Small cell-biology and teaching laboratories often send samples away, because a cytometer takes too much bench and needs a specialist. They need a benchtop flow cytometer that one trained user can run from a computer. For each cell it measures forward scatter, side scatter and four fluorescent dyes, excited at 488 and 640 nm.

The user brings samples in open tubes, changes optical filters when the dyes change, and replaces worn tubing without realigning anything. Sheath liquid, two cleaners and waste stand in bottles outside, on hoses of 1.6 mm bore. The sample path is flushed with detergent and dilute bleach, and the outside is wiped with ethanol. Leaks must stay away from mains parts.

This is a middle-priced product: cost matters, but steady signals come first. The maker is an instrument shop. Its tooling money covers small moulds only, and large case panels don't fit its deburring tumbler.

| Need | Target or limit |
|---|---|
| Yearly volume | 600 |
| Size, closed, hoses off | 480 deep, 420 wide, 310 mm high at most |
| Dry mass | 15 kg at most |
| Sample tube | standard 12 x 75 mm, open |
| Sample flow | 15 to 80 microlitres a minute |
| Opening for daily access | 15 N at most; stays where it is left |
| Laser safety | lasers off when opened; Class 1 to IEC 60825-1 |
| Spill at the sample point | 60 ml held |
| Storage on the instrument | 3 litres, 1 kg of small consumables |
| Connections | 100 to 240 V mains by IEC C14; USB-B |
| Room | 15 to 35 °C |

The designer's answer:

**What the open tube decides**

An open tube can't be pressurised, so the sample has to be drawn up. A third pump in the sample line is the obvious way. A roller pump of about 0.2 ml a turn would give 15 microlitres a minute at 0.075 rpm. With three rollers, that is one pulse every four and a half minutes, and the cells would pass under the rollers.

I use two pumps instead. One pushes sheath into the flow cell, the other pulls waste from its top slightly faster, and the difference rises from the tube. The range of 15 to 80 microlitres a minute is then a speed difference of 0.075 to 0.4 rpm between pumps that both turn faster. A damper with a silicone diaphragm smooths each line.

The probe has a 0.2 mm bore and is 107.5 mm long. At 80 microlitres a minute water loses about 3.6 kPa along it (128 μLQ/πd⁴), so a 7 kPa sensor reads the cell's suction for the speed control.

**Bringing the tube to the probe**

A moving probe would need a flexible sample line. The fixed probe holds 3.4 microlitres, which is 14 s of flow at the slowest setting. A 250 mm loop would make that 45 s, with more to rinse between samples. So the probe stands still and the tube comes up from below.

This sets the height. The front opening's sill is at 26 mm. A lowered tube passes 3 mm above it and reaches 104, 2 mm under the probe's end at 106. Raised by 74 mm, the tube stands on a swinging arm with its rim inside the probe's collar. The arm turns 90 degrees toward the user. A spring of about 31 N (four coils of 1.2 wire, squeezed from 19 to 11.4) gives it friction, and a ball plunger holds it at both ends.

**Stacking wet, dry and light**

The deck is 190 wide, the electronics bay 118 and the storage bin 144. Side by side they need 452 mm, over the 420 limit, so the electronics go under the deck. A splash wall divides the lower space. Bottle couplings, valves, dampers and pump motors are on its left; main board, supply and mains inlet are on its right. The bin hangs above the wet side. Cables from the deck pass a sealing grommet and hang in a loop below their plugs.

The case is a U-shaped shell of 3.04 mm aluminium 5052 with screwed front and rear panels. Three inner walls carry a deck of 6.35 mm aluminium 6061. Pumps and optics stand on separate plates, each on rubber mounts, so motor vibration crosses two sets of rubber before it reaches the beam. How steady the signals then are must be measured with both pumps running.

**Six detectors on one point**

One lens with a chain of beam splitters could feed all four fluorescence detectors, but a new dye might then need a new splitter and fresh alignment. I place four lenses at 50 and 130 degrees either side of the beam, each with its own filter and photomultiplier. A filter is then a loose holder that drops in a slot. The price is light: each cell window of 5.5 mm passes a cone of about 15 degrees half-angle, under 2% of the sphere.

Forward and side scatter go to photodiodes at 0 and 90 degrees. The 640 nm beam joins the 488 nm beam at a dichroic plate. That plate is 2 mm thick at 45 degrees and shifts the blue beam 0.67 mm, so the blue laser's port stands off the axis by as much. Laser, combiner, cell and detectors share one 9.5 mm plate. Cell and combiner have 3.8 mm holes round M3 screws, which let the factory bring both spots onto the sample.

**The liquid path**

The cell and the probe's body are PEEK, the probe 316 steel, the capillary quartz and the dampers polypropylene. All stand short flushes with dilute bleach, the steel provided that it is rinsed afterwards. The probe's O-ring has a 1.5 mm cord in a 1.2 mm gap, a squeeze of 20%. In the pumps, rollers close the silicone tube to 2.56 mm, 0.8 of its two walls. The user changes this tube after removing two screws and a cover, and doesn't touch the optics. Outside, the paint and the lid's hot-bent ABS have yet to be tested with ethanol.

**A lid that one hand can lift**

In the shell's 3 mm aluminium the lid would weigh 1.4 kg and pull 3.2 N m about its hinges. In 4 mm ABS it weighs 0.73 kg; with its hinge pads it pulls 1.9 N m. Two friction hinges of 1.5 N m each hold that at any angle. Lifting at the front edge takes (3 + 1.9) / 0.42 = 11.7 N.

A magnet in the lid closes a reed switch with two contacts. Through the main board, opening the lid is to cut the supply of lasers and photomultipliers, and separately the lasers' own switching. Filters can only be reached with the lid open, so the photomultipliers are off while one is changed.

**Making 600 a year**

- Shell, panels and walls are laser-cut and folded, with press-in nuts. Shell and both outer panels are brushed as flat blanks, since they don't fit the tumbler.
- The lid is a flat blank bent hot. Bin and drip tray are thermoformed with draft and round corners. None of these needs a large injection mould.
- Pump housings and covers, dampers and filter holders are small, come in twos and fours, and are injection-moulded with even walls and a straight pull.
- Optical mounts, cell and light cover are milled, with round inside corners. The probe body and rotors are turned.
- Lasers, photomultipliers, filters, lenses, valves, sensors, motors, hinges, supply and fan are bought.

**Order of assembly**

The shell gets its splash wall, with valves, dampers and main board already on it, then the deck wall, feet and sample bay. The deck goes in from above, followed by the pump plate and the optical plate. On the optical plate the probe is screwed in to centre the cell before the cell is tightened. Front panel, drip tray and stage arm follow. The supply slides in from the rear on its bracket, then come rear panel, filters, bin and lid.

**Check against the brief**

The model still has the reed switch in place of the safety switch, and lacks the seals at the deck, splash wall and sample bay that are called for below. The main board's circuits aren't in it yet either, and must be designed.

| Target | Verdict |
|---|---|
| Size | met: 429 x 375 x 279 over hinges and lid |
| Mass | met: about 13 kg |
| Tube | met: 12.8 mm bore, 74 mm of travel |
| Sample flow | to be tested: the speeds and the sensor's range allow it |
| Opening | met: 11.7 N, and the hinges hold 1.6 times the level lid |
| Laser safety | not met yet: the switch closes within 15 mm of its magnet, so the lid's front can rise more than 10 mm before the lasers go off. Before release a safety switch with two contacts must replace it, one that opens before the gap lets out more light than Class 1 allows; Class 1 also to be tested |
| Leaks | not met yet: deck and splash wall cover the mains parts, but the deck's edges, one of its spare holes, the wall's edges and cable hole, and the joints of the sample bay's back wall aren't sealed. Before release these paths must be closed to liquid, and then tested |
| Spill | met: the tray holds about 85 ml |
| Storage | volume met, about 4.5 litres; sag of the rim under 1 kg to be tested |
| Connections | C14 inlet met. USB-B not met yet: the rear panel has the opening, but the main board still needs its socket. Mains range not shown: the 24 V supply must be specified for 100 to 240 V |
| Room | to be tested: 70 W in the fan's free flow of 38 m³/h warms the air 5.5 °C, but the case will slow that flow, and it passes only the electronics bay. How warm motors and optics get outside it must be worked out for a 35 °C room |
| Volume and cost | processes suit 600 a year; not costed |

Three weak spots stay open. The cell is bored from both ends, so probe and capillary may stand 0.1 mm out of line where I would like 0.05; the nozzle should narrow that to under 0.01 in the capillary, still to be tested. If it doesn't, the second bore must be trued to the first. The main board is to read each signal in two ranges, an estimated five decades, so very dim and very bright cells may not fit one run; if measurement confirms that, it needs a third range. And the small light cones leave sensitivity for the dimmest dyes to be proved, or else windows and lenses must grow.

design.py (build123d, millimetres) builds the pieces and their assembly, and ends with product, the parts list, where each made piece names the folder of its shop programs. Its other words: bodies: what moves as one, the first standing still; joins: how the copies of a body hold; joints: a tree, each at 0 in the pose drawn; stops: copies that meet at the end of a range; followers: pushed along until they touch; springs: their two ends; cables: drawn only; order: each copy with the way it comes from, and how far; show: about six seconds of the product at work; tube: a soft hose that may be pinched shut; yearly: how many are made in a year; spec: the ratings, loads, sizes and flows of such a product. Part 1 of 3:

FILE: design.py
"""Benchtop flow cytometer: two lasers, six detectors, two peristaltic pumps. The front is +x."""
import math

from build123d import *


UP, DOWN, FORE, AFT, RIGHT, LEFT = (0, 0, 1), (0, 0, -1), (1, 0, 0), (-1, 0, 0), (0, 1, 0), (0, -1, 0)
CUT = Mode.SUBTRACT
PITCH = {2.5: 0.45, 3: 0.5, 4: 0.7, 5: 0.8, 6: 1, 6.35: 0.907, 12: 1}
CLINCH = {3: (4.2, 6.3, 1.5), 4: (5.4, 7.9, 2), 5: (6.4, 8.7, 2), 6: (8.7, 11, 4)}  # hole, body, height

# Case; heights are from the bench
THICK, THIN = 3.04, 2.28
EDGE = 0.3  # the cut edges of shell and panels are broken on both faces
FRONT, REAR, SIDE, LOW, TOP = 202, -201, 181.5, 15, 275
FLOOR, INSIDE, BACK = LOW + THICK, SIDE - THICK, REAR - THICK
BILGE_R, NOSE_R, LIP, LIP_Z = 12.7, 35, 26, 37
FEET = [(x, y) for x in (-168, 168) for y in (-143, 143)]
SIDE_SCREW_X, SIDE_SCREW_Z = 187.5, 201
SILL_SCREWS = [(SIDE_SCREW_X, -120), (SIDE_SCREW_X, -50)]
REAR_LOW, REAR_TOP = 29, 259
REAR_SCREWS = [(y, z) for y in (-164.5, 164.5) for z in (95, 225)]
BUTTON, INLET, FAN, USB, LEVELS, PANEL_EARTH = (-120, 70), (120, 68), (116, 130), (67, 80), (88, 70), (88, 42)  # y, z on the panels
COUPLINGS = [(-115 + 30 * k, 70) for k in range(4)]  # sheath, cleaner, bleach, waste
FAN_SCREWS = [(FAN[0] + y, FAN[1] + z) for y in (-25, 25) for z in (-25, 25)]
INLET_SCREWS = [(INLET[0] + y, INLET[1]) for y in (-20, 20)]
FILTER_X, FILTER_Y, FILTER_Z, LUER_MALE, LUER_FEMALE, LUER_WEDGE = -90, -90, 40, -34, 32, 5.5
MALE = [(0.6, 0), (1.98, 0), (2.25, 9), (3.9, 9), (3.9, 2.1), (5, 2.1), (5, 10.5)]  # 6% Luer lock, from the tip
FEMALE = [(0.6, 9), (1.875, 9), (2.145, 0), (3.9, 0), (3.9, 2), (3.3, 2), (3.3, 10.5)]  # from the mouth
FLOOR_EARTHS, SILL_EARTH = [(-150, 105), (130, -85)], (SIDE_SCREW_X, -85)

# Lid and bin
LID_T, LID_W, LID_R, LID_REAR, LID_FRONT, LID_HEM, LID_NOTCH = 4, 375, 36, -208, 211, 215, 9
HINGE_X, HINGE_Y, HINGE_Z, HINGE_W, LEAF_T, LID_OPEN = -210, 117, 263, 40, 4, 90
LEAF_SCREWS = [(y, -27) for y in (-9, 9)]  # y, z from the pin
PAD_X, PAD_L, PAD_T, RIB_END = 28, 36, 9, 282
PAD_SCREWS = [(4, y) for y in (-11, 11)]
BIN_X, BIN_Y, BIN_Z, BIN_L, BIN_W, BIN_DEEP = 4, -96, 243, 368, 144, 95
BIN_T, BIN_R, BIN_DRAFT, BIN_RIM, DIVIDER_X, DIVIDER_T = 2, 12, 3, (-200.5, 194.3, -80, 82), 61, 3
TONGUE_W, PEG = 100, (-164.5, BIN_Z - 2.1)  # the bin lies in a notch of the front panel, on a ledge and on a peg

# Chassis
DECK_TOP, DECK_T = 175, 6.35
DECK_LOW = DECK_TOP - DECK_T
SPLASH_Y, WALL_Y, BAY_X, BAY_Y = 50, 168, 45, 10
FLOOR_SCREWS = [(-150, 39), (10, 39), (85, -3), (150, -3)]  # two for the splash wall, two for the bay
WALL_SCREWS, BRACKET_SCREWS, BRACKET_Y = [(-110, 143), (20, 143)], [(-85, 143), (-5, 143)], 162
WALL_FOOT, WALL_LIP = 37, 24
MOUTH_W, MOUTH_LOW, MOUTH_TOP = 136, 26, 162  # a lowered tube passes 3 over the sill
TRAY_AT, TRAY_L, TRAY_W, TRAY_H, TRAY_T = (123.5, 76), 142, 100, 8, 1.8  # holds 85 ml
DECK_SCREWS = [(-150, 63), (-34, 63), (150, -3), (-183, 155), (-52, 155), (93, 155)]
DAMPERS, VALVES = [(-160, 112), (15, 112)], [(x, 50) for x in (-150, -112, -74, -36)]  # x, z on the splash wall
SENSORS = [(x, 100) for x in (-105, -67, -29)]  # suction in the cell, delivery of the sheath pump and of the waste pump
WIRE_HOLE, BOARD_AT, SUPPLY_AT, EARTH = (15, 46), (-115, 100), (-38, 95), (-150, 60)
BOARD_L, BOARD_W, BOARD_T, BOARD_RISE = 170, 100, 1.6, 10
USB_AT = (BOARD_L / 2, USB[1] - BOARD_AT[1])
BOARD_HOLES = [(x, y) for x in (-80, 80) for y in (-45, 45)] + [(0, -20), (0, 24)]
PLUGS = {**{name: (-62 + 17 * k, 41) for k, name in enumerate(("FL1", "FL2", "FL3", "FL4", "FSC", "SSC", "blue", "red"))}, "reed": (68, 41),
         **{f"valve {k + 1}": (-26 + 11 * k, -41) for k in range(4)}, "motor 1": (-64, -41), "motor 2": (-44, -41),
         "fan": (18, -41), **{f"sensor {k + 1}": (34 + 11 * k, -41) for k in range(3)}, "button": (67, -41), "levels": (56, -4), "supply": (-76, -14)}  # on the main board
SUPPLY_HOLES = [(x, y) for x in (-58.5, 58.5) for y in (-38.5, 38.5)]
EAR_HOLES = [(-13.5, 0), (13.5, 0)]  # of valves and sensors
DAMPER_D, CAP_T, DAMPER_T, CHAMBER_D, DIAPHRAGM_D, DIAPHRAGM_T, ROOF, BOSS_TOP = 47, 3, 3, 24, 31, 1.5, 6, 16
DAMPER_HOLES, DAMPER_PORTS = PolarLocations(19.5, 3, 90).locations, [q * Pos(0, 0, BOSS_TOP) for q in PolarLocations(7, 3, 90)]
CABLE_D, CABLE_HOLE, CABLE_RING, PAIR_D, PAIR_X, CLIP_D, CLIP_T, CLIP_X = 3.5, 25, 6.25, 1.2, 1.25, 16, 1.2, 16

# Deck and what stands on it
MOUNT_H, PLATE_T, PUMP_PLATE_T = 15, 9.5, 7.5
PLATE_LOW = DECK_TOP + MOUNT_H
PLATE_TOP = PLATE_LOW + PLATE_T
CELL_X, AXIS_Y, BEAM = 100, 86, 27
PLATE_MOUNTS = [(x, y) for x in (-100, 172) for y in (59, 141)]
PUMP_X, PUMP_Y, PUMP_PITCH, MOTOR_S, MOTOR_P = -81, 16, 80, 56.4, 47.14
PUMP_MOUNTS = [(0, 0)] + [(x, y) for x in (-77, 77) for y in (-22.5, 22.5)]
MOTOR_HOLES = [(x * MOTOR_P / 2, y * MOTOR_P / 2) for x in (-1, 1) for y in (-1, 1)]
GROMMETS = [(-182, 2), (-182, 20), (10, 7), (10, 23)]
BULKHEADS = [(40, -7), (16, -9), (28, 7)]  # sheath, purge, waste
BRAID, PLATE_EARTH, DECK_WIRES = (-183, 47), (-122, 56), (-11, 150)
TOWER_X, TOWER_Y, TOWER_L, TOWER_H, TOWER_FOOT, REED, REED_DEEP = 176, 10.5, 22, 60, 6, (17, -15), 36
TOWER_HOLES = [(-5, -18.5), (-5, 18.5)]
DECK_SPARES, PLATE_SPARES, ACCESS_D = [(104, 23), (-185, 138)], [(-47, 146), (-139, 146)], 9  # unused tapped holes; a way in to a deck screw
PLATE_HOLE, RECESS_DEEP, WASHER_SEAT, WASHER_DEEP, FOOT_T = (156, 68), 3, 14, 2, 5
BOSS_SEAT, BOSS_DEEP, PUMP_SEAT = 38.2, 2, 16.1

# Pump
PUMP_HALF, PUMP_NOSE, PUMP_H, PUMP_FLOOR, COVER_T, PUMP_WALL, DRAFT = 22.5, 24, 32, 3, 3, 2.8, 0.6
SHUT_OFF, PUMP_FILLET = 3, 1.5  # lean of the slots and the window, where the mould's halves meet; inside corners
PUMP_SCREWS, HOUSING_SCREWS = [(20.3, -7), (20.3, 7)], [(0, -13), (0, 13)]
TUBE_D, TUBE_BORE, TUBE_Z, TRACK_R, NECK_D = 4.8, 1.6, 19.5, 19.6, 3.5
TUBE_R = TRACK_R - TUBE_D / 2
NECK_R = NECK_D / 2 + 0.1
SLOT_HALF = NECK_R + (PUMP_H - TUBE_Z) * math.tan(math.radians(SHUT_OFF))  # a connector's slot at the rim
ROLLER_D, ROLLER_L, ROLLER_BORE, PIN_D = 10, 10.6, 3.1, 3
ROLLER_R = TRACK_R - 0.8 * (TUBE_D - TUBE_BORE) - ROLLER_D / 2  # closes the tube to 0.8 of two walls
ROLLERS = PolarLocations(ROLLER_R, 3, 60).locations
FLANGE_R, NOTCH_D, NOTCHES = 14.7, 11, PolarLocations(15.5, 3).locations  # the tube drops past the upper flange, and a finger in a notch winds it in
HUB, WAIST = [(7, 3.5), (7, 11), (16, 11)], [(16, 14), (5.5, 14), (5.5, 25), (FLANGE_R, 25)]  # the rotor's profile: radius, height
JOURNAL = [(FLANGE_R, 28), (2.7, 28), (2.7, 31), (1.99, 31), (1.99, 35)]  # slips into the cover's bearing
SHAFT_D, SHAFT_SEAT, SET_Z = 6.35, 12.5, 7.5

# Flow cell and probe
CELL_D, CELL_BACK, CELL_H, CELL_W, CELL_R, WINDOW_D, SCATTER_WINDOW = 34, -15, 44, 16, 4.5, 5.5, 2.5
CELL_SCREWS, ALIGN_HOLE = [(0, -12.5), (0, 12.5)], 3.8  # cell and combiner turn in wide holes, to bring the blue and the red spot onto the core
CELL_JIG, JIG_D, JIG_DEEP, KEY_D, KEY_TAP = [(-11, -5.5), (-11, 5.5)], 2, 4, 5, 10  # the aligning lever's pins and the screws' key pass through the light cover
HOOD_R, HOOD_W, HOOD_LOW, HOOD_T, HOOD_PLAY, HOOD_SCREW, ELBOW_HOLE, LIGHT_PATH, SCATTER_PATH = 17.6, 38, 9, 2, 0.4, (-10, 0), 10, 9.5, 5  # light cover
PORT_D, PORT_DEEP, PORT_THREAD, PORT_Z = 6.35, 8, 6.6, (8, 17.5)  # 1/4-28 with a flat floor
FITTING_GAP, FITTING_NOSE = 1.5, 2  # the hexagon stands clear, so that all the torque presses the nose on the floor
BARB_TOP, ELBOW_Z = 10 + FITTING_GAP, 7 + FITTING_GAP
CAPILLARY_D, CAPILLARY_BORE, CAPILLARY_Z, CAPILLARY_L, LENS_X = 2, 0.2, 20, 15.5, -8.65  # back focus 8.34, and 0.31 for the quartz wall
PROBE_D, PROBE_BORE, PROBE_TOP, PROBE_L = 1.6, 0.2, 14, 107.5  # 10 to 100 microlitres a minute drop 0.46 to 4.6 kPa along it
SLEEVE_D, SLEEVE_BORE, SLEEVE_L = 4, 1.8, 86
SEAT_D, LEAD_IN, SEAT_DEEP, NOSE_D, RING_Z, GROOVE_D, GROOVE_W, NOSE_Z = 10, 11, 8.5, 9.9, 3, 7.6, 2, 10.5
NOZZLE_D, NOZZLE_Z, CONE = 9.5, CAPILLARY_Z + 0.5, math.cos(math.radians(30))  # a cone of 60 degrees is CONE times as deep as wide
COLLAR_D, COLLAR_Z, COLLAR_BORE, COLLAR_DEEP, THROAT_DEEP, RELIEF_D = 25, -47.5, 12.8, 28, 44, 10.4  # takes a 12 x 75 tube
FUNNEL_D, FLATS, FLATS_L, PROBE_SEAT = 20, 22, 15, 1.55
NOSE = [(1.5, NOSE_Z), (NOSE_D / 2, 5.5), (NOSE_D / 2, -0.5), (6, -1.5), (6, -PLATE_T), (COLLAR_D / 2, -PLATE_T)]  # cone, seal, M12 x 1

# Sample stage
STAGE_Z, ARM_L, ARM_W, ARM_T, ARM_BORE, STAGE_SWING, STOP_R, TUBE_TRAVEL = 103, 43, 22, 12, 8.1, 90, 13, 74
RAMP_Y, RAMP_H, RAMP_ANGLE = -30, 3.5, 30  # lifts a tube that is held low
DIMPLE_D, DIMPLES = 2.8, [(STOP_R, 0), (0, -STOP_R)]  # under the tube, and swung forward
PLUNGER_L, PLUNGER_SINK, PLUNGER_TAP, BALL_R = 14, 0.25, 16, 1.75
BALL_Z = BALL_R * math.sqrt(2) - DIMPLE_D / 2
POST_W, POST_L, POST_HOLES, POST_TAP, PIVOT_TAP, STOP_D, STOP_DEEP = 38.1, 25.4, [(0, -7), (0, 7)], 10, 13, 5, 10.5
SHOULDER_L, WASHER_T, SPRING_D, SPRING_WIRE, SPRING_COILS, SPRING_FREE = 25, 1.6, 11.5, 1.2, 4, 19
SPRING_L = SHOULDER_L - ARM_T - WASHER_T

# Optics; x runs outward from the capillary on detectors, and along the beam on the combiner
DETECTOR_ANGLES = (-130, -50, 50, 130)
MOUNT_X, PMT_X, PMT_END, PMT_W, PMT_TOP, SLOT_X, SLOT_Z = 18, 29, 82, 19, 53, 23.8, 18
MOUNT_FEET, PMT_SCREWS = [(24, -6), (24, 6)], (5.5, 12.5)
APERTURE, LENS_SEAT, LENS_DEEP, HEAD_DEEP, FOOT_TAP, TAP_DEEP = 10.5, 12.1, 2.3, 3.2, 7.5, 6
SMALL_SEAT, SMALL_DEEP, SHROUD_SINK = 6.1, 4, 4
DIODE_SEAT, CAN_L, RIM_SEAT, BAND_T = 8.3, 3.8, 11.5, 2  # TO-5 can, its rim and tab, and the 488 nm filter before it
HOLDER_W, HOLDER_T, HOLDER_TOP, FILTER_D, FILTER_T = 16, 5, 36, 12.5, 3
KEY_LOW, KEY_H = 16, 1.5  # a rib lets the holder in one way only
PREAMP_L, PREAMP_W, PREAMP_RISE, PREAMP_AT, PREAMP_HOLES = 28, 36, 6, (61, 41), [(-10, -14), (10, -14)]
PREAMP_IN, PREAMP_OUT = (3, 14.5), (0, -7)  # where its leads and its cable join
SCATTER_X, SCATTER_END, SCATTER_W, SIDE_H, FORWARD_H, DIODE_X, STOP_L = 26, 54, 16, 50, 38, 43, 16
BAND_X = DIODE_X - BAND_T - 0.2
SNOUT_X, SNOUT_D = HOOD_W / 2 + 0.3, 7.8  # carries the lens up to the light cover
SCATTER_FEET = [(42, -11.5), (42, 11.5)]
SCATTER_L, SCATTER_HOLE, SCATTER_IN, SCATTER_OUT = 38, 3, -7, 14
LEAD_PITCH, LEAD_HOLE = 5.08, 0.7
COMBINER_W, COMBINER_H, COMBINER_END, COMBINER_NOSE, STEP_Z, MIRROR_X, MIRROR_T = 21, 38, -30, 49, 19, 1, 2
COMBINER_FEET = [(x, y) for x in (-23, 42) for y in (-15.5, 15.5)]
JIG_HOLES = [(16, -7.5, COMBINER_H), (-1, 7.5, COMBINER_H)]
SHROUD_END, SHROUD_SCREWS = -39.7, [(-22, -6.5), (-22, 6.5)]
RED_SCREWS, NOSE_SCREWS = [(-9.5, -13), (9.5, -13)], [(-7, 0), (7, 0)]
BEAM_TUBE_L, BEAM_TUBE_D, BEAM_BORE, BEAM_FLANGE_D, BEAM_FLANGE_T, SHAPER_DEEP = 35.7, 7, 5, 20, 7, 2.5
BEAM_SHIFT, SHAPER_R = 0.67, 25.8  # the dichroic plate sets the blue beam over by so much, onto the axis
LASER_X, LASER_PORT, LASER_L, LASER_W, LASER_H = -88, -15, 96, 62, 45
LASER_Y = AXIS_Y - BEAM_SHIFT - LASER_PORT
LASER_FEET = [(x, y) for x in (-53, 53) for y in (-24, 24)]


def at(x=0, y=0, z=0, way=UP, along=None):
    """A place whose z axis points that way."""
    return Location(Plane((x, y, z), z_dir=way, x_dir=along or (RIGHT if way[0] else FORE)))


def spot(place, x=0, y=0, z=0):
    return tuple((place * Pos(x, y, z)).position)


def plan(places, holes):
    """Where the holes of these units lie, seen from above."""
    return [spot(q, *c)[:2] for q in places for c in holes]


def rim(x, y, z, out, way):
    """The outer corner of a fold: the sheet ends toward out, its flange points that way."""
    return at(x, y, z, way, tuple(Vector(out).cross(Vector(way))))


def block(x0, x1, y0, y1, z0, z1, mode=Mode.ADD):
    with Locations(((x0 + x1) / 2, (y0 + y1) / 2, (z0 + z1) / 2)):
        Box(abs(x1 - x0), abs(y1 - y0), abs(z1 - z0), mode=mode)


def rod(d, z0, z1, mode=Mode.ADD):
    with Locations((0, 0, (z0 + z1) / 2)):
        Cylinder(d / 2, abs(z1 - z0), mode=mode)


def bores(d, places, deep=12):
    with Locations(*places):
        rod(d, -deep, deep, CUT)


def turned(*profile):
    with BuildPart() as p:
        with BuildSketch(Plane.XZ):
            Polygon(*profile, align=None)
        revolve(axis=Axis.Z)
    return p.part


def drilled(d, deep):
    """A blind hole that ends in the drill's point."""
    add(turned((0, 0), (d / 2, 0), (d / 2, -deep), (0, -deep - 0.3 * d)), mode=CUT)


def tapped(d, deep):
    rod(d, -deep, 0, CUT)
    drilled(d - PITCH[d], deep + 3 * PITCH[d])


def port():
    rod(PORT_D, -PORT_THREAD, 0, CUT)
    rod(5.5, -PORT_DEEP, 0, CUT)


def folded(line, t, r, length):
    """Sheet bent along a middle line in y and z, and so long in x."""
    with BuildPart() as p:
        with BuildSketch(Plane.YZ):
            with BuildLine():
                FilletPolyline(*line, radius=r + t / 2)
            trace(line_width=t)
        extrude(amount=length / 2, both=True, dir=FORE)
    return p.part


def flange(length, height, t=THIN):
    """A flange on a rim, with a relief at each end."""
    block(-length / 2 - t, length / 2 + t, -2.5 * t, height, -1, t + 1, CUT)
    add(folded([(-2.5 * t, t / 2), (-t / 2, t / 2), (-t / 2, height)], t, t, length))


def break_edges(faces, t, size):
    """Chamfers the edges of these faces, but for those across the sheet; the laser's blank has none."""
    if size:
        chamfer(faces.edges().filter_by(lambda e: abs(e.length - t) > 0.001), size)


# Where the units stand
SPLASH_WET = lambda x, z: at(x, SPLASH_Y, z, LEFT)
BOARD = at(BOARD_AT[0], SPLASH_Y + BOARD_RISE, BOARD_AT[1], RIGHT, AFT)
SUPPLY = at(SUPPLY_AT[0], BRACKET_Y - THIN, SUPPLY_AT[1], LEFT, AFT)
HINGES = [Pos(HINGE_X, y, HINGE_Z) for y in (-HINGE_Y, HINGE_Y)]
PADS = [h * Pos(PAD_X, 0, TOP - PAD_T - HINGE_Z) for h in HINGES]
PUMP_PLATE = Pos(PUMP_X, PUMP_Y, PLATE_LOW)
PUMP_SEATS = [Rot(0, 0, a) * Pos(PUMP_PITCH / 2, 0, PUMP_PLATE_T) for a in (180, 0)]  # sheath, waste
PUMPS = [PUMP_PLATE * s for s in PUMP_SEATS]
CELL, STAGE, TOWER = Pos(CELL_X, AXIS_Y, PLATE_TOP), Pos(CELL_X, AXIS_Y + ARM_L, STAGE_Z), Pos(TOWER_X, TOWER_Y, DECK_TOP)
DETECTORS = [CELL * Rot(0, 0, a) for a in DETECTOR_ANGLES]
HOLDERS = [d * at(SLOT_X + 0.1, 0, BEAM, FORE) for d in DETECTORS]
PREAMP_SEAT = at(PREAMP_AT[0], -PMT_W / 2, PREAMP_AT[1], LEFT)
PREAMPS = [d * PREAMP_SEAT * Pos(0, 0, PREAMP_RISE) for d in DETECTORS]
SCATTERS = [CELL, CELL * Rot(0, 0, 90)]  # forward, side
FORWARD_SEAT, SIDE_SEAT = at(SCATTER_END, 0, 20, FORE, DOWN), Pos(SCATTER_X + SCATTER_L / 2, 0, SIDE_H)
PAD_RELIEF = SIDE_SEAT * Pos(SCATTER_IN, 0)
SCATTER_BOARDS = [SCATTERS[0] * FORWARD_SEAT, SCATTERS[1] * SIDE_SEAT]
COMBINER, LASER = Pos(0, AXIS_Y, PLATE_TOP), Pos(LASER_X, LASER_Y, PLATE_TOP)
MIRROR = at(MIRROR_X, 0, STEP_Z, UP, (1, 1, 0))
RED_SEAT, NOSE_SEAT = at(MIRROR_X, COMBINER_W / 2, BEAM, RIGHT, AFT), at(COMBINER_NOSE, 0, BEAM, FORE)
CELL_PORTS = [at(CELL_BACK, 0, z, AFT) for z in PORT_Z] + [at(0, 0, CELL_H, UP, AFT)]  # sheath, purge, waste
CELL_LENS, BEAM_STOP, REED_OUTLET = at(CELL_BACK, 0, BEAM, AFT), at(SCATTER_X + 2.5, SCATTER_W / 2, BEAM, RIGHT), at(0, REED[1], TOWER_H - 31, AFT)
HOOD_FACES = [Rot(0, 0, a) * at(HOOD_R, 0, BEAM, FORE) for a in DETECTOR_ANGLES]
HOOD_PATHS = [Rot(0, 0, a) * at(HOOD_W / 2, 0, BEAM, FORE) for a in (0, 90)]
CAPSULE = at(FILTER_X, FILTER_Y, FILTER_Z, AFT)
ADAPTERS = [CAPSULE * Pos(0, 0, LUER_FEMALE - LUER_WEDGE), CAPSULE * at(0, 0, LUER_MALE + LUER_WEDGE, DOWN)]  # inlet, outlet
CLIP, DIODE = at(WIRE_HOLE[0], 5, FLOOR, UP, AFT), at(DIODE_X, 0, BEAM, FORE, DOWN)
FLOOR_CLIP = spot(CLIP, CLIP_X)[:2]
DECK_HOLES = DECK_SCREWS + plan([STAGE], POST_HOLES)
DECK_TAPS = PLATE_MOUNTS + plan([PUMP_PLATE], PUMP_MOUNTS) + plan([TOWER], TOWER_HOLES) + [BRAID] + DECK_SPARES
PLATE_M3 = plan([CELL], CELL_SCREWS) + plan(SCATTERS, SCATTER_FEET) + plan([COMBINER], COMBINER_FEET) + PLATE_SPARES
PLATE_M4, DETECTOR_FEET = plan([LASER], LASER_FEET) + [(x, y) for x in (-122, -61) for y in (56, 146)], plan(DETECTORS, MOUNT_FEET)
EARTHS = [at(EARTH[0], WALL_Y - THIN, EARTH[1], LEFT, AFT), at(REAR, *PANEL_EARTH, FORE), *[at(*c, FLOOR) for c in FLOOR_EARTHS], at(*SILL_EARTH, FLOOR + THIN, UP, AFT),
          at(*BRAID, DECK_TOP, UP, RIGHT), at(*PLATE_EARTH, PLATE_LOW, DOWN, (-1, 1, 0))]  # studs in deck wall, rear panel, shell twice and front panel; screws in deck and optical plate
WET_HOLES = [SPLASH_WET(*c) * Pos(*p) for c in VALVES + SENSORS for p in EAR_HOLES] + [SPLASH_WET(*c) * p for c in DAMPERS for p in DAMPER_HOLES]


# ---------------------------------------------------------------- case
def make_shell(edge=EDGE):
    y, z = SIDE - THICK / 2, LOW + THICK / 2
    with BuildPart() as p:
        with Locations(((FRONT + REAR) / 2, 0)):
            add(folded([(-y, TOP), (-y, z), (y, z), (y, TOP)], THICK, BILGE_R, FRONT - REAR))
        fillet(p.edges().filter_by(Axis.Y).group_by(Axis.Z)[-1].group_by(Axis.X)[-1], NOSE_R)
        break_edges(p.faces().sort_by(SortBy.AREA)[:6], THICK, edge)  # both tops and noses, front and rear
        with Locations(rim(REAR, -SIDE, (LIP_Z + TOP) / 2, AFT, RIGHT), rim(REAR, SIDE, (LIP_Z + TOP) / 2, AFT, LEFT)):
            flange(TOP - LIP_Z, LIP, THICK)  # its relief reaches past the bend
        with BuildSketch(Plane.YZ.offset(REAR)):  # the flanges run out toward the floor
            Polygon((LIP - SIDE, LIP_Z + 45), (8 - SIDE, LIP_Z), (SIDE - 8, LIP_Z), (SIDE - LIP, LIP_Z + 45), align=None)
        extrude(amount=THICK, mode=CUT)
        bores(CLINCH[4][0], [at(REAR, y, z, AFT) for y, z in REAR_SCREWS])
        bores(5.5, [at(SIDE_SCREW_X, y, SIDE_SCREW_Z, LEFT) for y in (-SIDE, SIDE)])
        for x, y in FEET:  # the right feet screw into the deck wall
            bores(CLINCH[6][0] if y < 0 else 6.6, [(x, y, LOW)])
        bores(4.5, [(x, y, LOW) for x, y in FLOOR_SCREWS + SILL_SCREWS + WALL_SCREWS + BRACKET_SCREWS])
        bores(4, [(x, y, LOW) for x, y in (*FLOOR_EARTHS, FLOOR_CLIP, (FILTER_X, FILTER_Y))])
        bores(CLINCH[3][0], [at(REAR, *PEG, AFT)])
        with BuildSketch(Plane.XY.offset(LOW)):  # air comes in under the dry bay
            with Locations((-30, 95)), GridLocations(10, 0, 12, 1):
                SlotOverall(44, 5, rotation=90)
        extrude(amount=THICK, mode=CUT)
    return p.part


def make_front_panel(edge=EDGE):
    with BuildPart() as p:
        block(-THIN, 0, 0.3 - INSIDE, INSIDE - 0.3, FLOOR + 0.3, BIN_Z + BIN_T)
        fillet(p.edges().filter_by(Axis.X).group_by(Axis.Z)[0], BILGE_R)
        block(-THIN, 0, BIN_Y - TONGUE_W / 2 - 0.4, BIN_Y + TONGUE_W / 2 + 0.4, BIN_Z, TOP, CUT)
        with BuildSketch(Plane.YZ):  # mouth of the sample bay
            with Locations((AXIS_Y, (MOUTH_LOW + MOUTH_TOP) / 2)):
                RectangleRounded(MOUTH_W, MOUTH_TOP - MOUTH_LOW, 12)
        extrude(amount=-THIN, mode=CUT)
        break_edges(p.faces().filter_by(Axis.X), THIN, edge)
        with Locations(rim(0, -INSIDE, 135, LEFT, AFT), rim(0, INSIDE, 135, RIGHT, AFT)):
            flange(170, LIP)
        with Locations(rim(0, -85, FLOOR, DOWN, AFT)):
            flange(110, LIP)
        bores(16.2, [at(0, *BUTTON, FORE)])
        bores(CLINCH[5][0], [at(SIDE_SCREW_X - FRONT, y, SIDE_SCREW_Z, LEFT) for y in (-INSIDE, INSIDE)])
        bores(CLINCH[4][0], [(x - FRONT, y, FLOOR) for x, y in SILL_SCREWS])
        bores(4, [(SILL_EARTH[0] - FRONT, SILL_EARTH[1], FLOOR)])
    return p.part


def make_rear_panel(edge=EDGE):
    with BuildPart() as p:
        block(0, THICK, -SIDE, SIDE, REAR_LOW, REAR_TOP)
        fillet(p.edges().filter_by(Axis.X), 3)
        with BuildSketch(Plane.YZ):  # inlet, USB-B socket and fan grille
            with Locations(INLET):
                RectangleRounded(27.5, 47.5, 2)
            with Locations(USB):
                RectangleRounded(14, 15, 1.5)
            for k, length in enumerate((26, 42, 52, 56, 52, 42, 26)):
                with Locations((FAN[0], FAN[1] + 8 * (k - 3))):
                    SlotOverall(length, 4.5)
        extrude(amount=THICK, mode=CUT)
        break_edges(p.faces().filter_by(Axis.X), THICK, edge)
        with Locations(rim(0, -65, BIN_Z, UP, FORE)):  # ledge for the bin
            flange(50, 20, THICK)
        bores(4.5, [at(0, y, z, AFT) for y, z in REAR_SCREWS + FAN_SCREWS])
        bores(12.2, [at(0, y, z, AFT) for y, z in COUPLINGS])
        bores(4, [at(0, *PANEL_EARTH, AFT)])
        bores(8.2, [at(0, *LEVELS, AFT)])
        bores(CLINCH[3][0], [at(0, y, z, AFT) for y, z in INLET_SCREWS])
        bores(CLINCH[4][0], [at(0, c + y, HINGE_Z + z, AFT) for c in (-HINGE_Y, HINGE_Y) for y, z in LEAF_SCREWS])
    return p.part


def make_lid():
    x = LID_FRONT - LID_T / 2
    with BuildPart() as p:
        add(folded([(LID_REAR, LID_T / 2), (x, LID_T / 2), (x, LID_HEM - TOP)], LID_T, LID_R, LID_W), rotation=(0, 0, -90))
        for s in (-1, 1):  # the hem is as wide as the shell
            block(FRONT, LID_FRONT, s * SIDE, s * LID_W, LID_HEM - TOP, LID_HEM + LID_NOTCH - TOP, CUT)
        fillet(p.edges().filter_by(Axis.X).filter_by_position(Axis.Z, LID_HEM - TOP - 1, LID_HEM + LID_NOTCH - TOP + 1), 2)
        fillet(p.edges().filter_by(Axis.Z).group_by(Axis.X)[0], 2)
    return p.part


def make_hinge_pad():
    # It runs on as a rib, so that the hinge's friction doesn't bow the lid
    half = [(-PAD_L / 2, -HINGE_W / 2), (PAD_L / 2, -HINGE_W / 2), (RIB_END, -6)]
    with BuildPart() as p:
        with BuildSketch() as s:
            Polygon(*half, *[(x, -y) for x, y in half[::-1]], align=None)
            fillet(s.vertices().filter_by(lambda v: v.X != PAD_L / 2), 3)
        extrude(amount=PAD_T)
        bores(5, PAD_SCREWS)
    return p.part


def tub(grow):
    """The bin's room from the top of its rim down, grown by so much."""
    with BuildPart() as p:
        with BuildSketch(Plane.XY.offset(BIN_T)):
            RectangleRounded(BIN_L - 2 * (BIN_T - grow), BIN_W - 2 * (BIN_T - grow), BIN_R + 8 + grow)
        extrude(amount=-BIN_DEEP - grow, taper=BIN_DRAFT)
        fillet(p.edges().group_by(Axis.Z)[0], BIN_R + grow)
    return p.part


def make_bin():
    with BuildPart() as p:
        block(*BIN_RIM, 0, BIN_T)
        fillet(p.edges().filter_by(Axis.Z), 8)
        block(0, FRONT + 2 - BIN_X, -TONGUE_W / 2, TONGUE_W / 2, 0, BIN_T)
        bores(7, [(BIN_RIM[1], s * (TONGUE_W / 2 + 3.5)) for s in (-1, 1)])  # reliefs for the cutter
        add(tub(BIN_T))
        add(tub(0), mode=CUT)
    return p.part


def make_divider():
    with BuildPart() as p:
        add(tub(0))
        block(-DIVIDER_T / 2, DIVIDER_T / 2, -BIN_W, BIN_W, -BIN_W, -8, Mode.INTERSECT)
    return p.part


# ---------------------------------------------------------------- chassis
def make_splash_wall():
    start, end = REAR + 1, BAY_X - 0.3
    with BuildPart() as p:
        block(start, end, 0, THIN, FLOOR + 0.3, DECK_LOW - 0.3)
        with Locations(rim((start + end) / 2, THIN, FLOOR, DOWN, LEFT)):
            flange(end - start, LIP)
        with Locations(*[rim(x, 0, DECK_LOW, UP, RIGHT) for x, _ in DECK_SCREWS[:2]]):
            flange(50, LIP)
        with Locations((0, -SPLASH_Y)):
            bores(CLINCH[4][0], [(*c, FLOOR) for c in FLOOR_SCREWS[:2]] + [(*c, DECK_LOW) for c in DECK_SCREWS[:2]])
            bores(CLINCH[3][0], WET_HOLES + [BOARD * Pos(*c) for c in BOARD_HOLES])
            bores(CABLE_HOLE, [SPLASH_WET(*WIRE_HOLE)])
    return p.part


def make_deck_wall():
    with BuildPart() as p:
        block(-192, 192, -THIN, 0, FLOOR + THIN, DECK_LOW - 0.3)
        with Locations(rim(0, 0, FLOOR, DOWN, LEFT)):
            flange(384, WALL_FOOT)
        with Locations(rim(-117, 0, DECK_LOW, UP, LEFT), rim(117, 0, DECK_LOW, UP, LEFT)):
            flange(150, WALL_LIP)
        with Locations((0, -WALL_Y)):
            bores(CLINCH[6][0], [(x, y, FLOOR) for x, y in FEET if y > 0])
            bores(CLINCH[4][0], [(*c, FLOOR) for c in WALL_SCREWS] + [(*c, DECK_LOW) for c in DECK_SCREWS[3:]])
            bores(4.5, [(*c, FLOOR) for c in BRACKET_SCREWS])
            bores(4, [at(EARTH[0], WALL_Y, EARTH[1], LEFT)])
    return p.part


def make_supply_bracket():
    """Held by two screws from below, it comes out at the rear with the supply."""
    (x0, _), (x1, _), low = *BRACKET_SCREWS, FLOOR + THIN
    with BuildPart() as p:
        block(SUPPLY_AT[0] - 68, SUPPLY_AT[0] + 68, -THIN, 0, low + 2.5 * THIN, SUPPLY_AT[1] + 47)
        fillet(p.edges().filter_by(Axis.Y), 3)
        with Locations(rim((x0 + x1) / 2, 0, low, DOWN, LEFT)):
            flange(x1 - x0 + 30, 30)
        with Locations((0, -BRACKET_Y)):
            bores(CLINCH[4][0], [(*c, low) for c in BRACKET_SCREWS])
            bores(3.4, [SUPPLY * Pos(*c) for c in SUPPLY_HOLES])
    return p.part


def make_sample_bay():
    with BuildPart() as p:
        block(0, FRONT - THIN - 0.3 - BAY_X, 0, THIN, FLOOR + 0.3, DECK_LOW - 0.3)
        with Locations(rim(0, 0, (FLOOR + DECK_LOW) / 2, AFT, RIGHT)):
            flange(DECK_LOW - FLOOR - 0.6, WALL_Y - THIN - 0.3 - BAY_Y)
        for reach, z in ((WALL_FOOT, FLOOR), (WALL_LIP, DECK_LOW)):  # the back wall closes round the deck wall's flanges
            block(-1, THIN + 1, WALL_Y - reach - 0.3 - BAY_Y, WALL_Y, z - THIN - 0.3, z + THIN + 0.3, CUT)
        fillet(p.edges().filter_by(Axis.X).group_by(Axis.Y)[-1], 2)
        with Locations(rim(72, THIN, FLOOR, DOWN, LEFT), rim(72, THIN, DECK_LOW, UP, LEFT)):
            flange(96, LIP)
        with Locations((-BAY_X, -BAY_Y)):
            bores(CLINCH[4][0], [(*c, FLOOR) for c in FLOOR_SCREWS[2:]] + [(*DECK_SCREWS[2], DECK_LOW)])
    return p.part


def tray_room(grow, above=0):
    """The drip tray's room, grown by so much."""
    with BuildPart() as p:
        with BuildSketch(Plane.XY.offset(TRAY_T - grow)):
            RectangleRounded(TRAY_L + 2 * grow, TRAY_W + 2 * grow, 12 + grow)
        extrude(amount=TRAY_H - TRAY_T + grow + above, taper=-10)
        fillet(p.edges().group_by(Axis.Z)[0], 3 + grow)
    return p.part


def make_drip_tray():
    # It lies loose under the probe, and lifts out over the sill
    with BuildPart() as p:
        add(tray_room(TRAY_T))
        add(tray_room(0), mode=CUT)
    return p.part


def make_deck():
    with BuildPart() as p:
        with BuildSketch():
            with Locations((1.5, 75)):
                RectangleRounded(389, 190, 4)
            with Locations(*[(q.position.X, PUMP_Y) for q in PUMPS]):
                RectangleRounded(MOTOR_S + 2, MOTOR_S + 2, 3, mode=CUT)
        extrude(amount=DECK_T)
        bores(30, [(CELL_X, AXIS_Y)])
        bores(8, GROMMETS)
        bores(CABLE_HOLE, [DECK_WIRES])  # a sealing grommet closes it round each cable
        bores(PORT_D, BULKHEADS)
        bores(4.5, DECK_HOLES)
        bores(4, DECK_TAPS)
    return p.part


def make_interlock_post():
    with BuildPart() as p:
        block(0, TOWER_L, -23.5, 23.5, 0, TOWER_H)
        bores(44, [(-16, 0)], TOWER_H)  # room for the detector's leads
        block(-11, TOWER_L, -23.5, 23.5, 0, TOWER_FOOT)
        bores(4.5, TOWER_HOLES)
        with Locations((*REED, TOWER_H)):
            drilled(6.1, REED_DEEP)
        with Locations(REED_OUTLET):  # way out for the leads
            drilled(4, REED[0])
    return p.part


# ---------------------------------------------------------------- pumps and dampers
def make_pump_plate():
    with BuildPart() as p:
        with BuildSketch():
            RectangleRounded(166, 59, 3)
            with Locations((0, -30), (0, 30)):
                SlotOverall(22, 12, rotation=90, mode=CUT)
        extrude(amount=PUMP_PLATE_T)
        bores(4.5, PUMP_MOUNTS)
        with Locations(*PUMP_SEATS):
            rod(PUMP_SEAT, -PUMP_PLATE_T, 0, CUT)
            rod(BOSS_SEAT, -PUMP_PLATE_T, BOSS_DEEP - PUMP_PLATE_T, CUT)  # NEMA 23 centring boss
            bores(4, MOTOR_HOLES)
            bores(3, PUMP_SCREWS + HOUSING_SCREWS)
    return p.part


def pump_outline():
    with BuildSketch() as s:
        with Locations(((PUMP_NOSE - PUMP_HALF) / 2, 0)):
            Rectangle(PUMP_NOSE + PUMP_HALF, 2 * PUMP_HALF)
        chamfer(s.vertices().group_by(Axis.X)[0], 13)
        fillet(s.vertices(), 1)
    return s.sketch


def pump_chamber():
    """The track with its straight run, round the screws' bosses, and the slots for the tube's connectors."""
    r = TRACK_R + (PUMP_H - TUBE_Z) * math.tan(math.radians(DRAFT))
    with BuildPart() as p:
        with BuildSketch(Plane.XY.offset(PUMP_H)) as room:
            Circle(r)
            Rectangle(PUMP_NOSE - PUMP_WALL, 2 * r, align=(Align.MIN, Align.CENTER))
            with Locations(*PUMP_SCREWS):
                Circle(3, mode=CUT)
            fillet(room.vertices().group_by(Axis.X)[-1], PUMP_FILLET + 0.5)
        extrude(amount=PUMP_FLOOR - PUMP_H, taper=DRAFT)
        fillet(p.edges().group_by(Axis.Z)[0], PUMP_FILLET)
        with BuildSketch(Plane.XY.offset(PUMP_H)):  # the connectors' collars go down into the corners
            with Locations((PUMP_NOSE - PUMP_WALL - 2, r - 2), (PUMP_NOSE - PUMP_WALL - 2, 2 - r)):
                Rectangle(4, 4)
        extrude(amount=TUBE_Z - TUBE_D / 2 - PUMP_H, taper=DRAFT)
        with BuildSketch(Plane.YZ.offset(PUMP_NOSE + 3)):
            with Locations((-TUBE_R, TUBE_Z), (TUBE_R, TUBE_Z)):
                Circle(NECK_R)
                Polygon((-NECK_R, 0), (NECK_R, 0), (SLOT_HALF, PUMP_H - TUBE_Z), (-SLOT_HALF, PUMP_H - TUBE_Z), align=None)
        extrude(amount=-8)
    return p.part


def key_window():
    """The way in for the set screw's key."""
    with BuildPart() as p:
        with BuildSketch(), Locations((PUMP_NOSE - 2, 0)):
            Rectangle(7, 5.2)
        extrude(amount=SET_Z + 2.5, taper=SHUT_OFF)
    return p.part


def make_pump_housing():
    with BuildPart() as p:
        with BuildSketch(Plane.XY.offset(PUMP_H)):
            add(pump_outline())
        extrude(amount=-PUMP_H, taper=DRAFT)
        add(pump_chamber(), mode=CUT)
        with Locations(*PUMP_SCREWS):
            add(turned((0, 0), (1.6, 0), (1.9, PUMP_H), (0, PUMP_H)), mode=CUT)
        rod(PUMP_SEAT - 0.2, -2, 0)  # centres it in the plate
        rod(10, -2, PUMP_FLOOR, CUT)
        bores(3.4, HOUSING_SCREWS, PUMP_FLOOR)
        add(key_window(), mode=CUT)
    return p.part


def make_pump_cover():
    with BuildPart() as p:
        with BuildSketch():
            add(pump_outline())
        extrude(amount=COVER_T, taper=DRAFT)
        with BuildSketch():  # a lip centres it in the track
            Circle(TRACK_R)
            Circle(TRACK_R - 1.8, mode=CUT)
            with Locations((8, 0)):
                Rectangle(20, 50, align=(Align.MIN, Align.CENTER), mode=CUT)
        extrude(amount=-2)
        with BuildSketch():  # tongues hold the connectors down
            with Locations(*[(PUMP_NOSE - PUMP_WALL / 2, y) for y in (-TUBE_R, TUBE_R)]):
                Rectangle(PUMP_WALL - 0.2, 2 * SLOT_HALF - 0.4)
        extrude(amount=TUBE_Z + NECK_D / 2 + 0.2 - PUMP_H, taper=SHUT_OFF)
        rod(13, -2.2, 0)
        rod(9.1, -1, COVER_T, CUT)  # the bearing is bonded here with the pump shut, and so lines up with the motor
        rod(7.8, -2.2, 0, CUT)
        bores(3.4, PUMP_SCREWS)
    return p.part


def make_rotor():
    with BuildPart() as p:
        add(turned((0, HUB[0][1]), *HUB, *WAIST, *JOURNAL, (0, JOURNAL[-1][1])))
        with Locations(at(0, 0, HUB[0][1], DOWN)):
            rod(SHAFT_D + 0.03, -SHAFT_SEAT, 0, CUT)
            drilled(6.2, SHAFT_SEAT + 1)
        with Locations(at(0, 0, SET_Z, FORE)):
            rod(3, 0, 8, CUT)
        bores(PIN_D - 0.02, ROLLERS, PUMP_H)
        with Locations(*NOTCHES):
            rod(NOTCH_D, TUBE_Z, PUMP_H, CUT)
    return p.part


def make_roller():
    with BuildPart() as p:
        rod(ROLLER_D, 0, ROLLER_L)
        chamfer(p.edges().filter_by(GeomType.CIRCLE), 0.3)
        rod(ROLLER_BORE, 0, ROLLER_L, CUT)
    return p.part


def make_damper_cap():
    with BuildPart() as p:
        add(turned((0.75, 0), (DAMPER_D / 2 - 0.1, 0), (DAMPER_D / 2, CAP_T), (CHAMBER_D / 2, CAP_T), (CHAMBER_D / 4, CAP_T / 2), (0.75, CAP_T / 2)))
        block(-1, 1, -DAMPER_D, 1, 0, 0.5, CUT)  # the vent runs down the wet side of the wall
        bores(3.4, DAMPER_HOLES)
    return p.part


def damper_room():
    """The diaphragm's seat, the chamber and the holes to its ports."""
    r, seat = CHAMBER_D / 2, 0.8 * DIAPHRAGM_T
    with BuildPart() as p:
        add(turned((0, ROOF), (r - 1, ROOF), (r, seat), (DIAPHRAGM_D / 2 + 0.3, seat), (DIAPHRAGM_D / 2 + 0.3, 0), (0, 0)))
        with Locations(*DAMPER_PORTS):
            rod(1.5, ROOF - BOSS_TOP, -PORT_DEEP)
    return p.part


def make_damper_body():
    r = CHAMBER_D / 2
    with BuildPart() as p:
        add(turned((0, 0), (DAMPER_D / 2, 0), (DAMPER_D / 2 - 0.1, DAMPER_T), (r + 2, DAMPER_T), (r + 1, ROOF + 2), (0, ROOF + 2)))
        with Locations(*DAMPER_PORTS):
            add(turned((0, -PORT_DEEP), (5.2, -PORT_DEEP), (5, 0), (0, 0)))
            port()
        add(damper_room(), mode=CUT)
        bores(3.4, DAMPER_HOLES)
    return p.part


def make_damper_ring():
    """Presses the body's flange over the diaphragm's rim."""
    with BuildPart() as p:
        add(make_ring(DAMPER_D, CHAMBER_D + 4.6, 0, THIN))
        bores(3.4, DAMPER_HOLES)
    return p.part


def make_diaphragm():
    with BuildPart() as p:
        rod(DIAPHRAGM_D, 0, DIAPHRAGM_T)
    return p.part


# ---------------------------------------------------------------- flow cell and sample station
def cell_outline(play=0, back=CELL_BACK):
    with BuildSketch() as s:
        with Locations((back, 0)):
            Rectangle(CELL_W / 2 + play - back, CELL_W + 2 * play, align=(Align.MIN, Align.CENTER))
        fillet(s.vertices().group_by(Axis.X)[-1], CELL_R + play)
    return s.sketch


def make_flow_cell():
    with BuildPart() as p:
        rod(CELL_D, 0, FOOT_T)
        block(-CELL_D, CELL_BACK, -CELL_D, CELL_D, 0, FOOT_T, CUT)
        extrude(cell_outline(), CELL_H)
        for d, places in ((WINDOW_D, HOOD_FACES), (SCATTER_WINDOW, HOOD_PATHS)):  # the posts between them keep loads off the capillary
            with Locations(*places):
                drilled(d, HOOD_R)
        bores(ALIGN_HOLE, CELL_SCREWS, FOOT_T)
        with Locations((*HOOD_SCREW, CELL_H)):
            tapped(3, FOOT_TAP)
        with Locations(*[(*c, CELL_H) for c in CELL_JIG]):
            drilled(JIG_D, JIG_DEEP)
        with Locations(at(way=DOWN)):  # probe seat, and a nozzle that narrows to the capillary's mouth
            rod(SEAT_D, -SEAT_DEEP, 0, CUT)
            drilled(SEAT_D - 0.2, NOZZLE_Z - NOZZLE_D * CONE)
            add(turned((0, 0), (NOZZLE_D / 2, 0), (NOZZLE_D / 2, NOZZLE_D * CONE - NOZZLE_Z), (0, -NOZZLE_Z)), mode=CUT)
            add(turned((0, 0), (LEAD_IN / 2, 0), (0, -LEAD_IN * CONE)), mode=CUT)  # leads the O-ring in
        with Locations(*CELL_PORTS):
            port()
        with Locations(*CELL_PORTS[:2]):
            drilled(1.5, -CELL_BACK - 0.5)
        rod(CAPILLARY_D + 0.05, CAPILLARY_Z, CELL_H, CUT)  # the capillary stands on this shoulder, and is bonded behind it
        with Locations(CELL_LENS):
            rod(SMALL_SEAT, CELL_BACK - LENS_X, 0, CUT)
            drilled(4.5, -CELL_BACK - 1)
    return p.part


def hood_room():
    return cell_outline(HOOD_PLAY, 2 * CELL_BACK)

def make_light_cover():
    with BuildPart() as p:
        block(CELL_BACK - 1, HOOD_W / 2, -HOOD_W / 2, HOOD_W / 2, HOOD_LOW, CELL_H + HOOD_T)
        extrude(hood_room(), CELL_H, mode=CUT)
        with Locations(*HOOD_FACES):
            block(-HOOD_W, HOOD_W, -HOOD_W, HOOD_W, 0, HOOD_R, CUT)
            rod(LIGHT_PATH, -HOOD_R, 0, CUT)
        with Locations(*HOOD_PATHS):
            rod(SCATTER_PATH, -HOOD_R, 0, CUT)
        bores(ELBOW_HOLE, [(0, 0, CELL_H)], HOOD_T)
        bores(3.4, [(*HOOD_SCREW, CELL_H)], HOOD_T)
        bores(JIG_D + 0.8, [(*c, CELL_H) for c in CELL_JIG], HOOD_T)
        with Locations(*[(*c, CELL_H + HOOD_T) for c in CELL_SCREWS]):  # keyholes, each shut by a screw
            rod(KEY_D, -KEY_TAP, 0, CUT)
            rod(KEY_D - PITCH[KEY_D], -CELL_H, 0, CUT)
    return p.part


def make_capillary():
    with BuildPart() as p:
        rod(CAPILLARY_D, 0, CAPILLARY_L)
        rod(CAPILLARY_BORE, 0, CAPILLARY_L, CUT)
    return p.part


def make_probe_body():
    with BuildPart() as p:
        add(turned((0, NOSE_Z), *NOSE, (COLLAR_D / 2, COLLAR_Z), (0, COLLAR_Z)))
        for d, z in ((GROOVE_D, RING_Z - GROOVE_W / 2), (RELIEF_D, -PLATE_T)):  # O-ring groove, thread relief
            add(make_ring(COLLAR_D, d, z, z + GROOVE_W), mode=CUT)
        with Locations(at(0, 0, COLLAR_Z, DOWN)):
            rod(COLLAR_BORE, -COLLAR_DEEP, 0, CUT)
            add(turned((0, 0), (FUNNEL_D / 2, 0), (0, -FUNNEL_D * CONE)), mode=CUT)  # finds the tube's rim
            drilled(SLEEVE_D + 0.1, THROAT_DEEP)
        rod(PROBE_SEAT, COLLAR_Z, NOSE_Z, CUT)  # the probe is pressed in, so that no glue is wetted
        with PolarLocations(FLATS / 2, 6):  # for fingers or a spanner
            block(0, 3, -FLATS / 2, FLATS / 2, COLLAR_Z, COLLAR_Z + FLATS_L, CUT)
    return p.part


def make_probe():
    with BuildPart() as p:
        rod(PROBE_D, 0, PROBE_L)
        rod(PROBE_BORE, 0, PROBE_L, CUT)
    return p.part


def make_probe_sleeve():
    """Bears the knocks of the sample tube."""
    return make_ring(SLEEVE_D, SLEEVE_BORE, 0, SLEEVE_L)


def make_stage_post():
    with BuildPart() as p:
        block(-POST_W / 2, POST_W / 2, -POST_L / 2, POST_L / 2, 0, DECK_LOW - STAGE_Z)
        with Locations(*[(*c, DECK_LOW - STAGE_Z) for c in POST_HOLES]):
            tapped(4, POST_TAP)
        with Locations(at(way=DOWN)):
            tapped(6, PIVOT_TAP)
        with Locations(at(-STOP_R, 0, 0, DOWN)):
            drilled(STOP_D - 0.02, STOP_DEEP)
        with Locations(DIMPLES[0]):  # for the ball plunger and its driver
            rod(6, 0, PLUNGER_TAP, CUT)
            rod(5, 0, DECK_LOW - STAGE_Z, CUT)
    return p.part


def stop_slot():
    """Its ends stop the swing."""
    with BuildSketch() as s:
        SlotArc(CenterArc((0, 0), STOP_R, 180 - STAGE_SWING, STAGE_SWING, mode=Mode.PRIVATE), STOP_D + 0.3)
    return s.sketch


def make_stage_arm():
    run = RAMP_H / math.tan(math.radians(RAMP_ANGLE))
    with BuildPart() as p:
        with BuildSketch() as s:
            Circle(19)
            with Locations((0, -ARM_L / 2 - 3)):
                SlotCenterToCenter(ARM_L + 6, ARM_W, rotation=90)
            fillet(s.vertices().filter_by(lambda v: -18 < v.Y < -15), 4)
            add(stop_slot(), mode=CUT)
            Circle(ARM_BORE / 2, mode=CUT)
        extrude(amount=-ARM_T)
        with Locations(*DIMPLES):
            add(turned((0, 0), (DIMPLE_D / 2, 0), (0, -DIMPLE_D / 2)), mode=CUT)
        with Locations((-ARM_W / 2, RAMP_Y)):  # the ramp runs out in a cone
            add(turned((0, 0), (run, 0), (0, -RAMP_H)), mode=CUT)
        with BuildSketch(Plane.XZ.offset(-RAMP_Y)):
            Polygon((-ARM_W / 2, 0), (-ARM_W / 2, -RAMP_H), (run - ARM_W / 2, 0), align=None)
        extrude(amount=ARM_L, mode=CUT)
    return p.part


def make_stage_spring():
    """Presses the arm against the post, so that it stays where it is put."""
    return make_ring(SPRING_D, SPRING_D - 2 * SPRING_WIRE, 0, SPRING_L)


# ---------------------------------------------------------------- optics
def plate_recesses():
    """Finger recesses in its edge."""
    with BuildSketch() as s:
        with Locations((-17, 48), (-141, 48)):
            RectangleRounded(19, 9, 3.5)
    return s.sketch


def make_optical_plate():
    with BuildPart() as p:
        with BuildSketch() as s:
            Polygon((-169, 48), (53, 48), (53, 36), (182, 36), (182, 154), (-169, 154), align=None)
            fillet(s.vertices().filter_by(lambda v: v.X == 53), 5)
        extrude(amount=PLATE_T)
        with Locations(*PLATE_MOUNTS):
            rod(4.5, 0, PLATE_T, CUT)
            rod(WASHER_SEAT, PLATE_T - WASHER_DEEP, PLATE_T, CUT)
        extrude(Pos(0, 0, PLATE_T) * plate_recesses(), -RECESS_DEEP, mode=CUT)
        bores(7, [PLATE_HOLE])
        bores(ACCESS_D, DECK_SCREWS[1:2])
        bores(12, [(CELL_X, AXIS_Y)])  # M12 x 1 for the probe body
        bores(4, PLATE_M4)
        bores(3, PLATE_M3)
        bores(3.4, DETECTOR_FEET)
    return p.part


def make_combiner():
    with BuildPart() as p:
        with BuildSketch() as s:
            with Locations(((COMBINER_END + COMBINER_NOSE) / 2, 0)):
                Rectangle(COMBINER_NOSE - COMBINER_END, COMBINER_W)
            with Locations(*[(x, 0) for x, y in COMBINER_FEET if y > 0]):
                Rectangle(14, 40)
            fillet(s.vertices().filter_by(lambda v: abs(v.Y) < 15 and COMBINER_END + 1 < v.X < COMBINER_NOSE - 1), 3.5)
        extrude(amount=FOOT_T)
        block(COMBINER_END, COMBINER_NOSE, -COMBINER_W / 2, COMBINER_W / 2, 0, COMBINER_H)
        with Locations(NOSE_SEAT):
            rod(6, COMBINER_END - COMBINER_NOSE, 0, CUT)
            with Locations(*NOSE_SCREWS):
                tapped(2.5, TAP_DEEP)
        with Locations(RED_SEAT):
            drilled(5, COMBINER_W / 2)
            with Locations(*RED_SCREWS):
                tapped(3, TAP_DEEP)
        with Locations(MIRROR):
            block(-60, 0, -60, 60, 0, COMBINER_H, CUT)
        bores(ALIGN_HOLE, COMBINER_FEET)
        with Locations(*JIG_HOLES):
            drilled(JIG_D, JIG_DEEP)
        with Locations(*SHROUD_SCREWS):
            rod(3.4, 0, STEP_Z, CUT)
            rod(6, 0, SHROUD_SINK, CUT)
    return p.part


def make_shroud():
    with BuildPart() as p:
        block(SHROUD_END, 7, -COMBINER_W / 2, COMBINER_W / 2, STEP_Z, COMBINER_H)
        with Locations(MIRROR):
            block(-MIRROR_T - 0.2, 40, -60, 60, 0, COMBINER_H, CUT)
        bores(6, [at(0, 0, BEAM, FORE)], 50)
        with Locations(*[at(*c, STEP_Z, DOWN) for c in SHROUD_SCREWS]):
            tapped(3, TAP_DEEP)
    return p.part


def make_beam_tube():
    with BuildPart() as p:
        rod(BEAM_FLANGE_D, 0, BEAM_FLANGE_T)
        rod(BEAM_TUBE_D, 0, BEAM_TUBE_L)
        rod(BEAM_BORE, 0, BEAM_TUBE_L, CUT)
        rod(SMALL_SEAT, 0, SHAPER_DEEP, CUT)  # for the lens that widens the spot
        bores(2.9, NOSE_SCREWS)
    return p.part


def filter_slot():
    """Takes the filter holder; the detector's face closes it."""
    with BuildSketch(Plane.YZ.offset(SLOT_X)) as s:
        with Locations((0, SLOT_Z)):
            RectangleRounded(HOLDER_W + 0.3, PMT_TOP - SLOT_Z + 4, 3.3, align=(Align.CENTER, Align.MIN))
    return s.sketch


def key_groove():
    with BuildSketch(Plane.YZ.offset(SLOT_X - KEY_H - 0.3)) as s:
        with Locations((0, BEAM + KEY_LOW + 7)):
            SlotOverall(20, 5.2, rotation=90)
    return s.sketch


def make_detector_mount():
    with BuildPart() as p:
        block(MOUNT_X, PMT_X, -PMT_W / 2, PMT_W / 2, 0, PMT_TOP)
        extrude(filter_slot(), PMT_X - SLOT_X, mode=CUT)
        extrude(key_groove(), PMT_X - SLOT_X, mode=CUT)
        with Locations(at(MOUNT_X, 0, BEAM, AFT)):
            rod(APERTURE, MOUNT_X - SLOT_X, 0, CUT)
            rod(LENS_SEAT, -LENS_DEEP, 0, CUT)
        with Locations(*[at(MOUNT_X, 0, z, AFT) for z in PMT_SCREWS]):
            rod(3.4, MOUNT_X - PMT_X, 0, CUT)
            rod(6, -HEAD_DEEP, 0, CUT)
        with Locations(*[at(*c, 0, DOWN) for c in MOUNT_FEET]):
            tapped(3, FOOT_TAP)
    return p.part
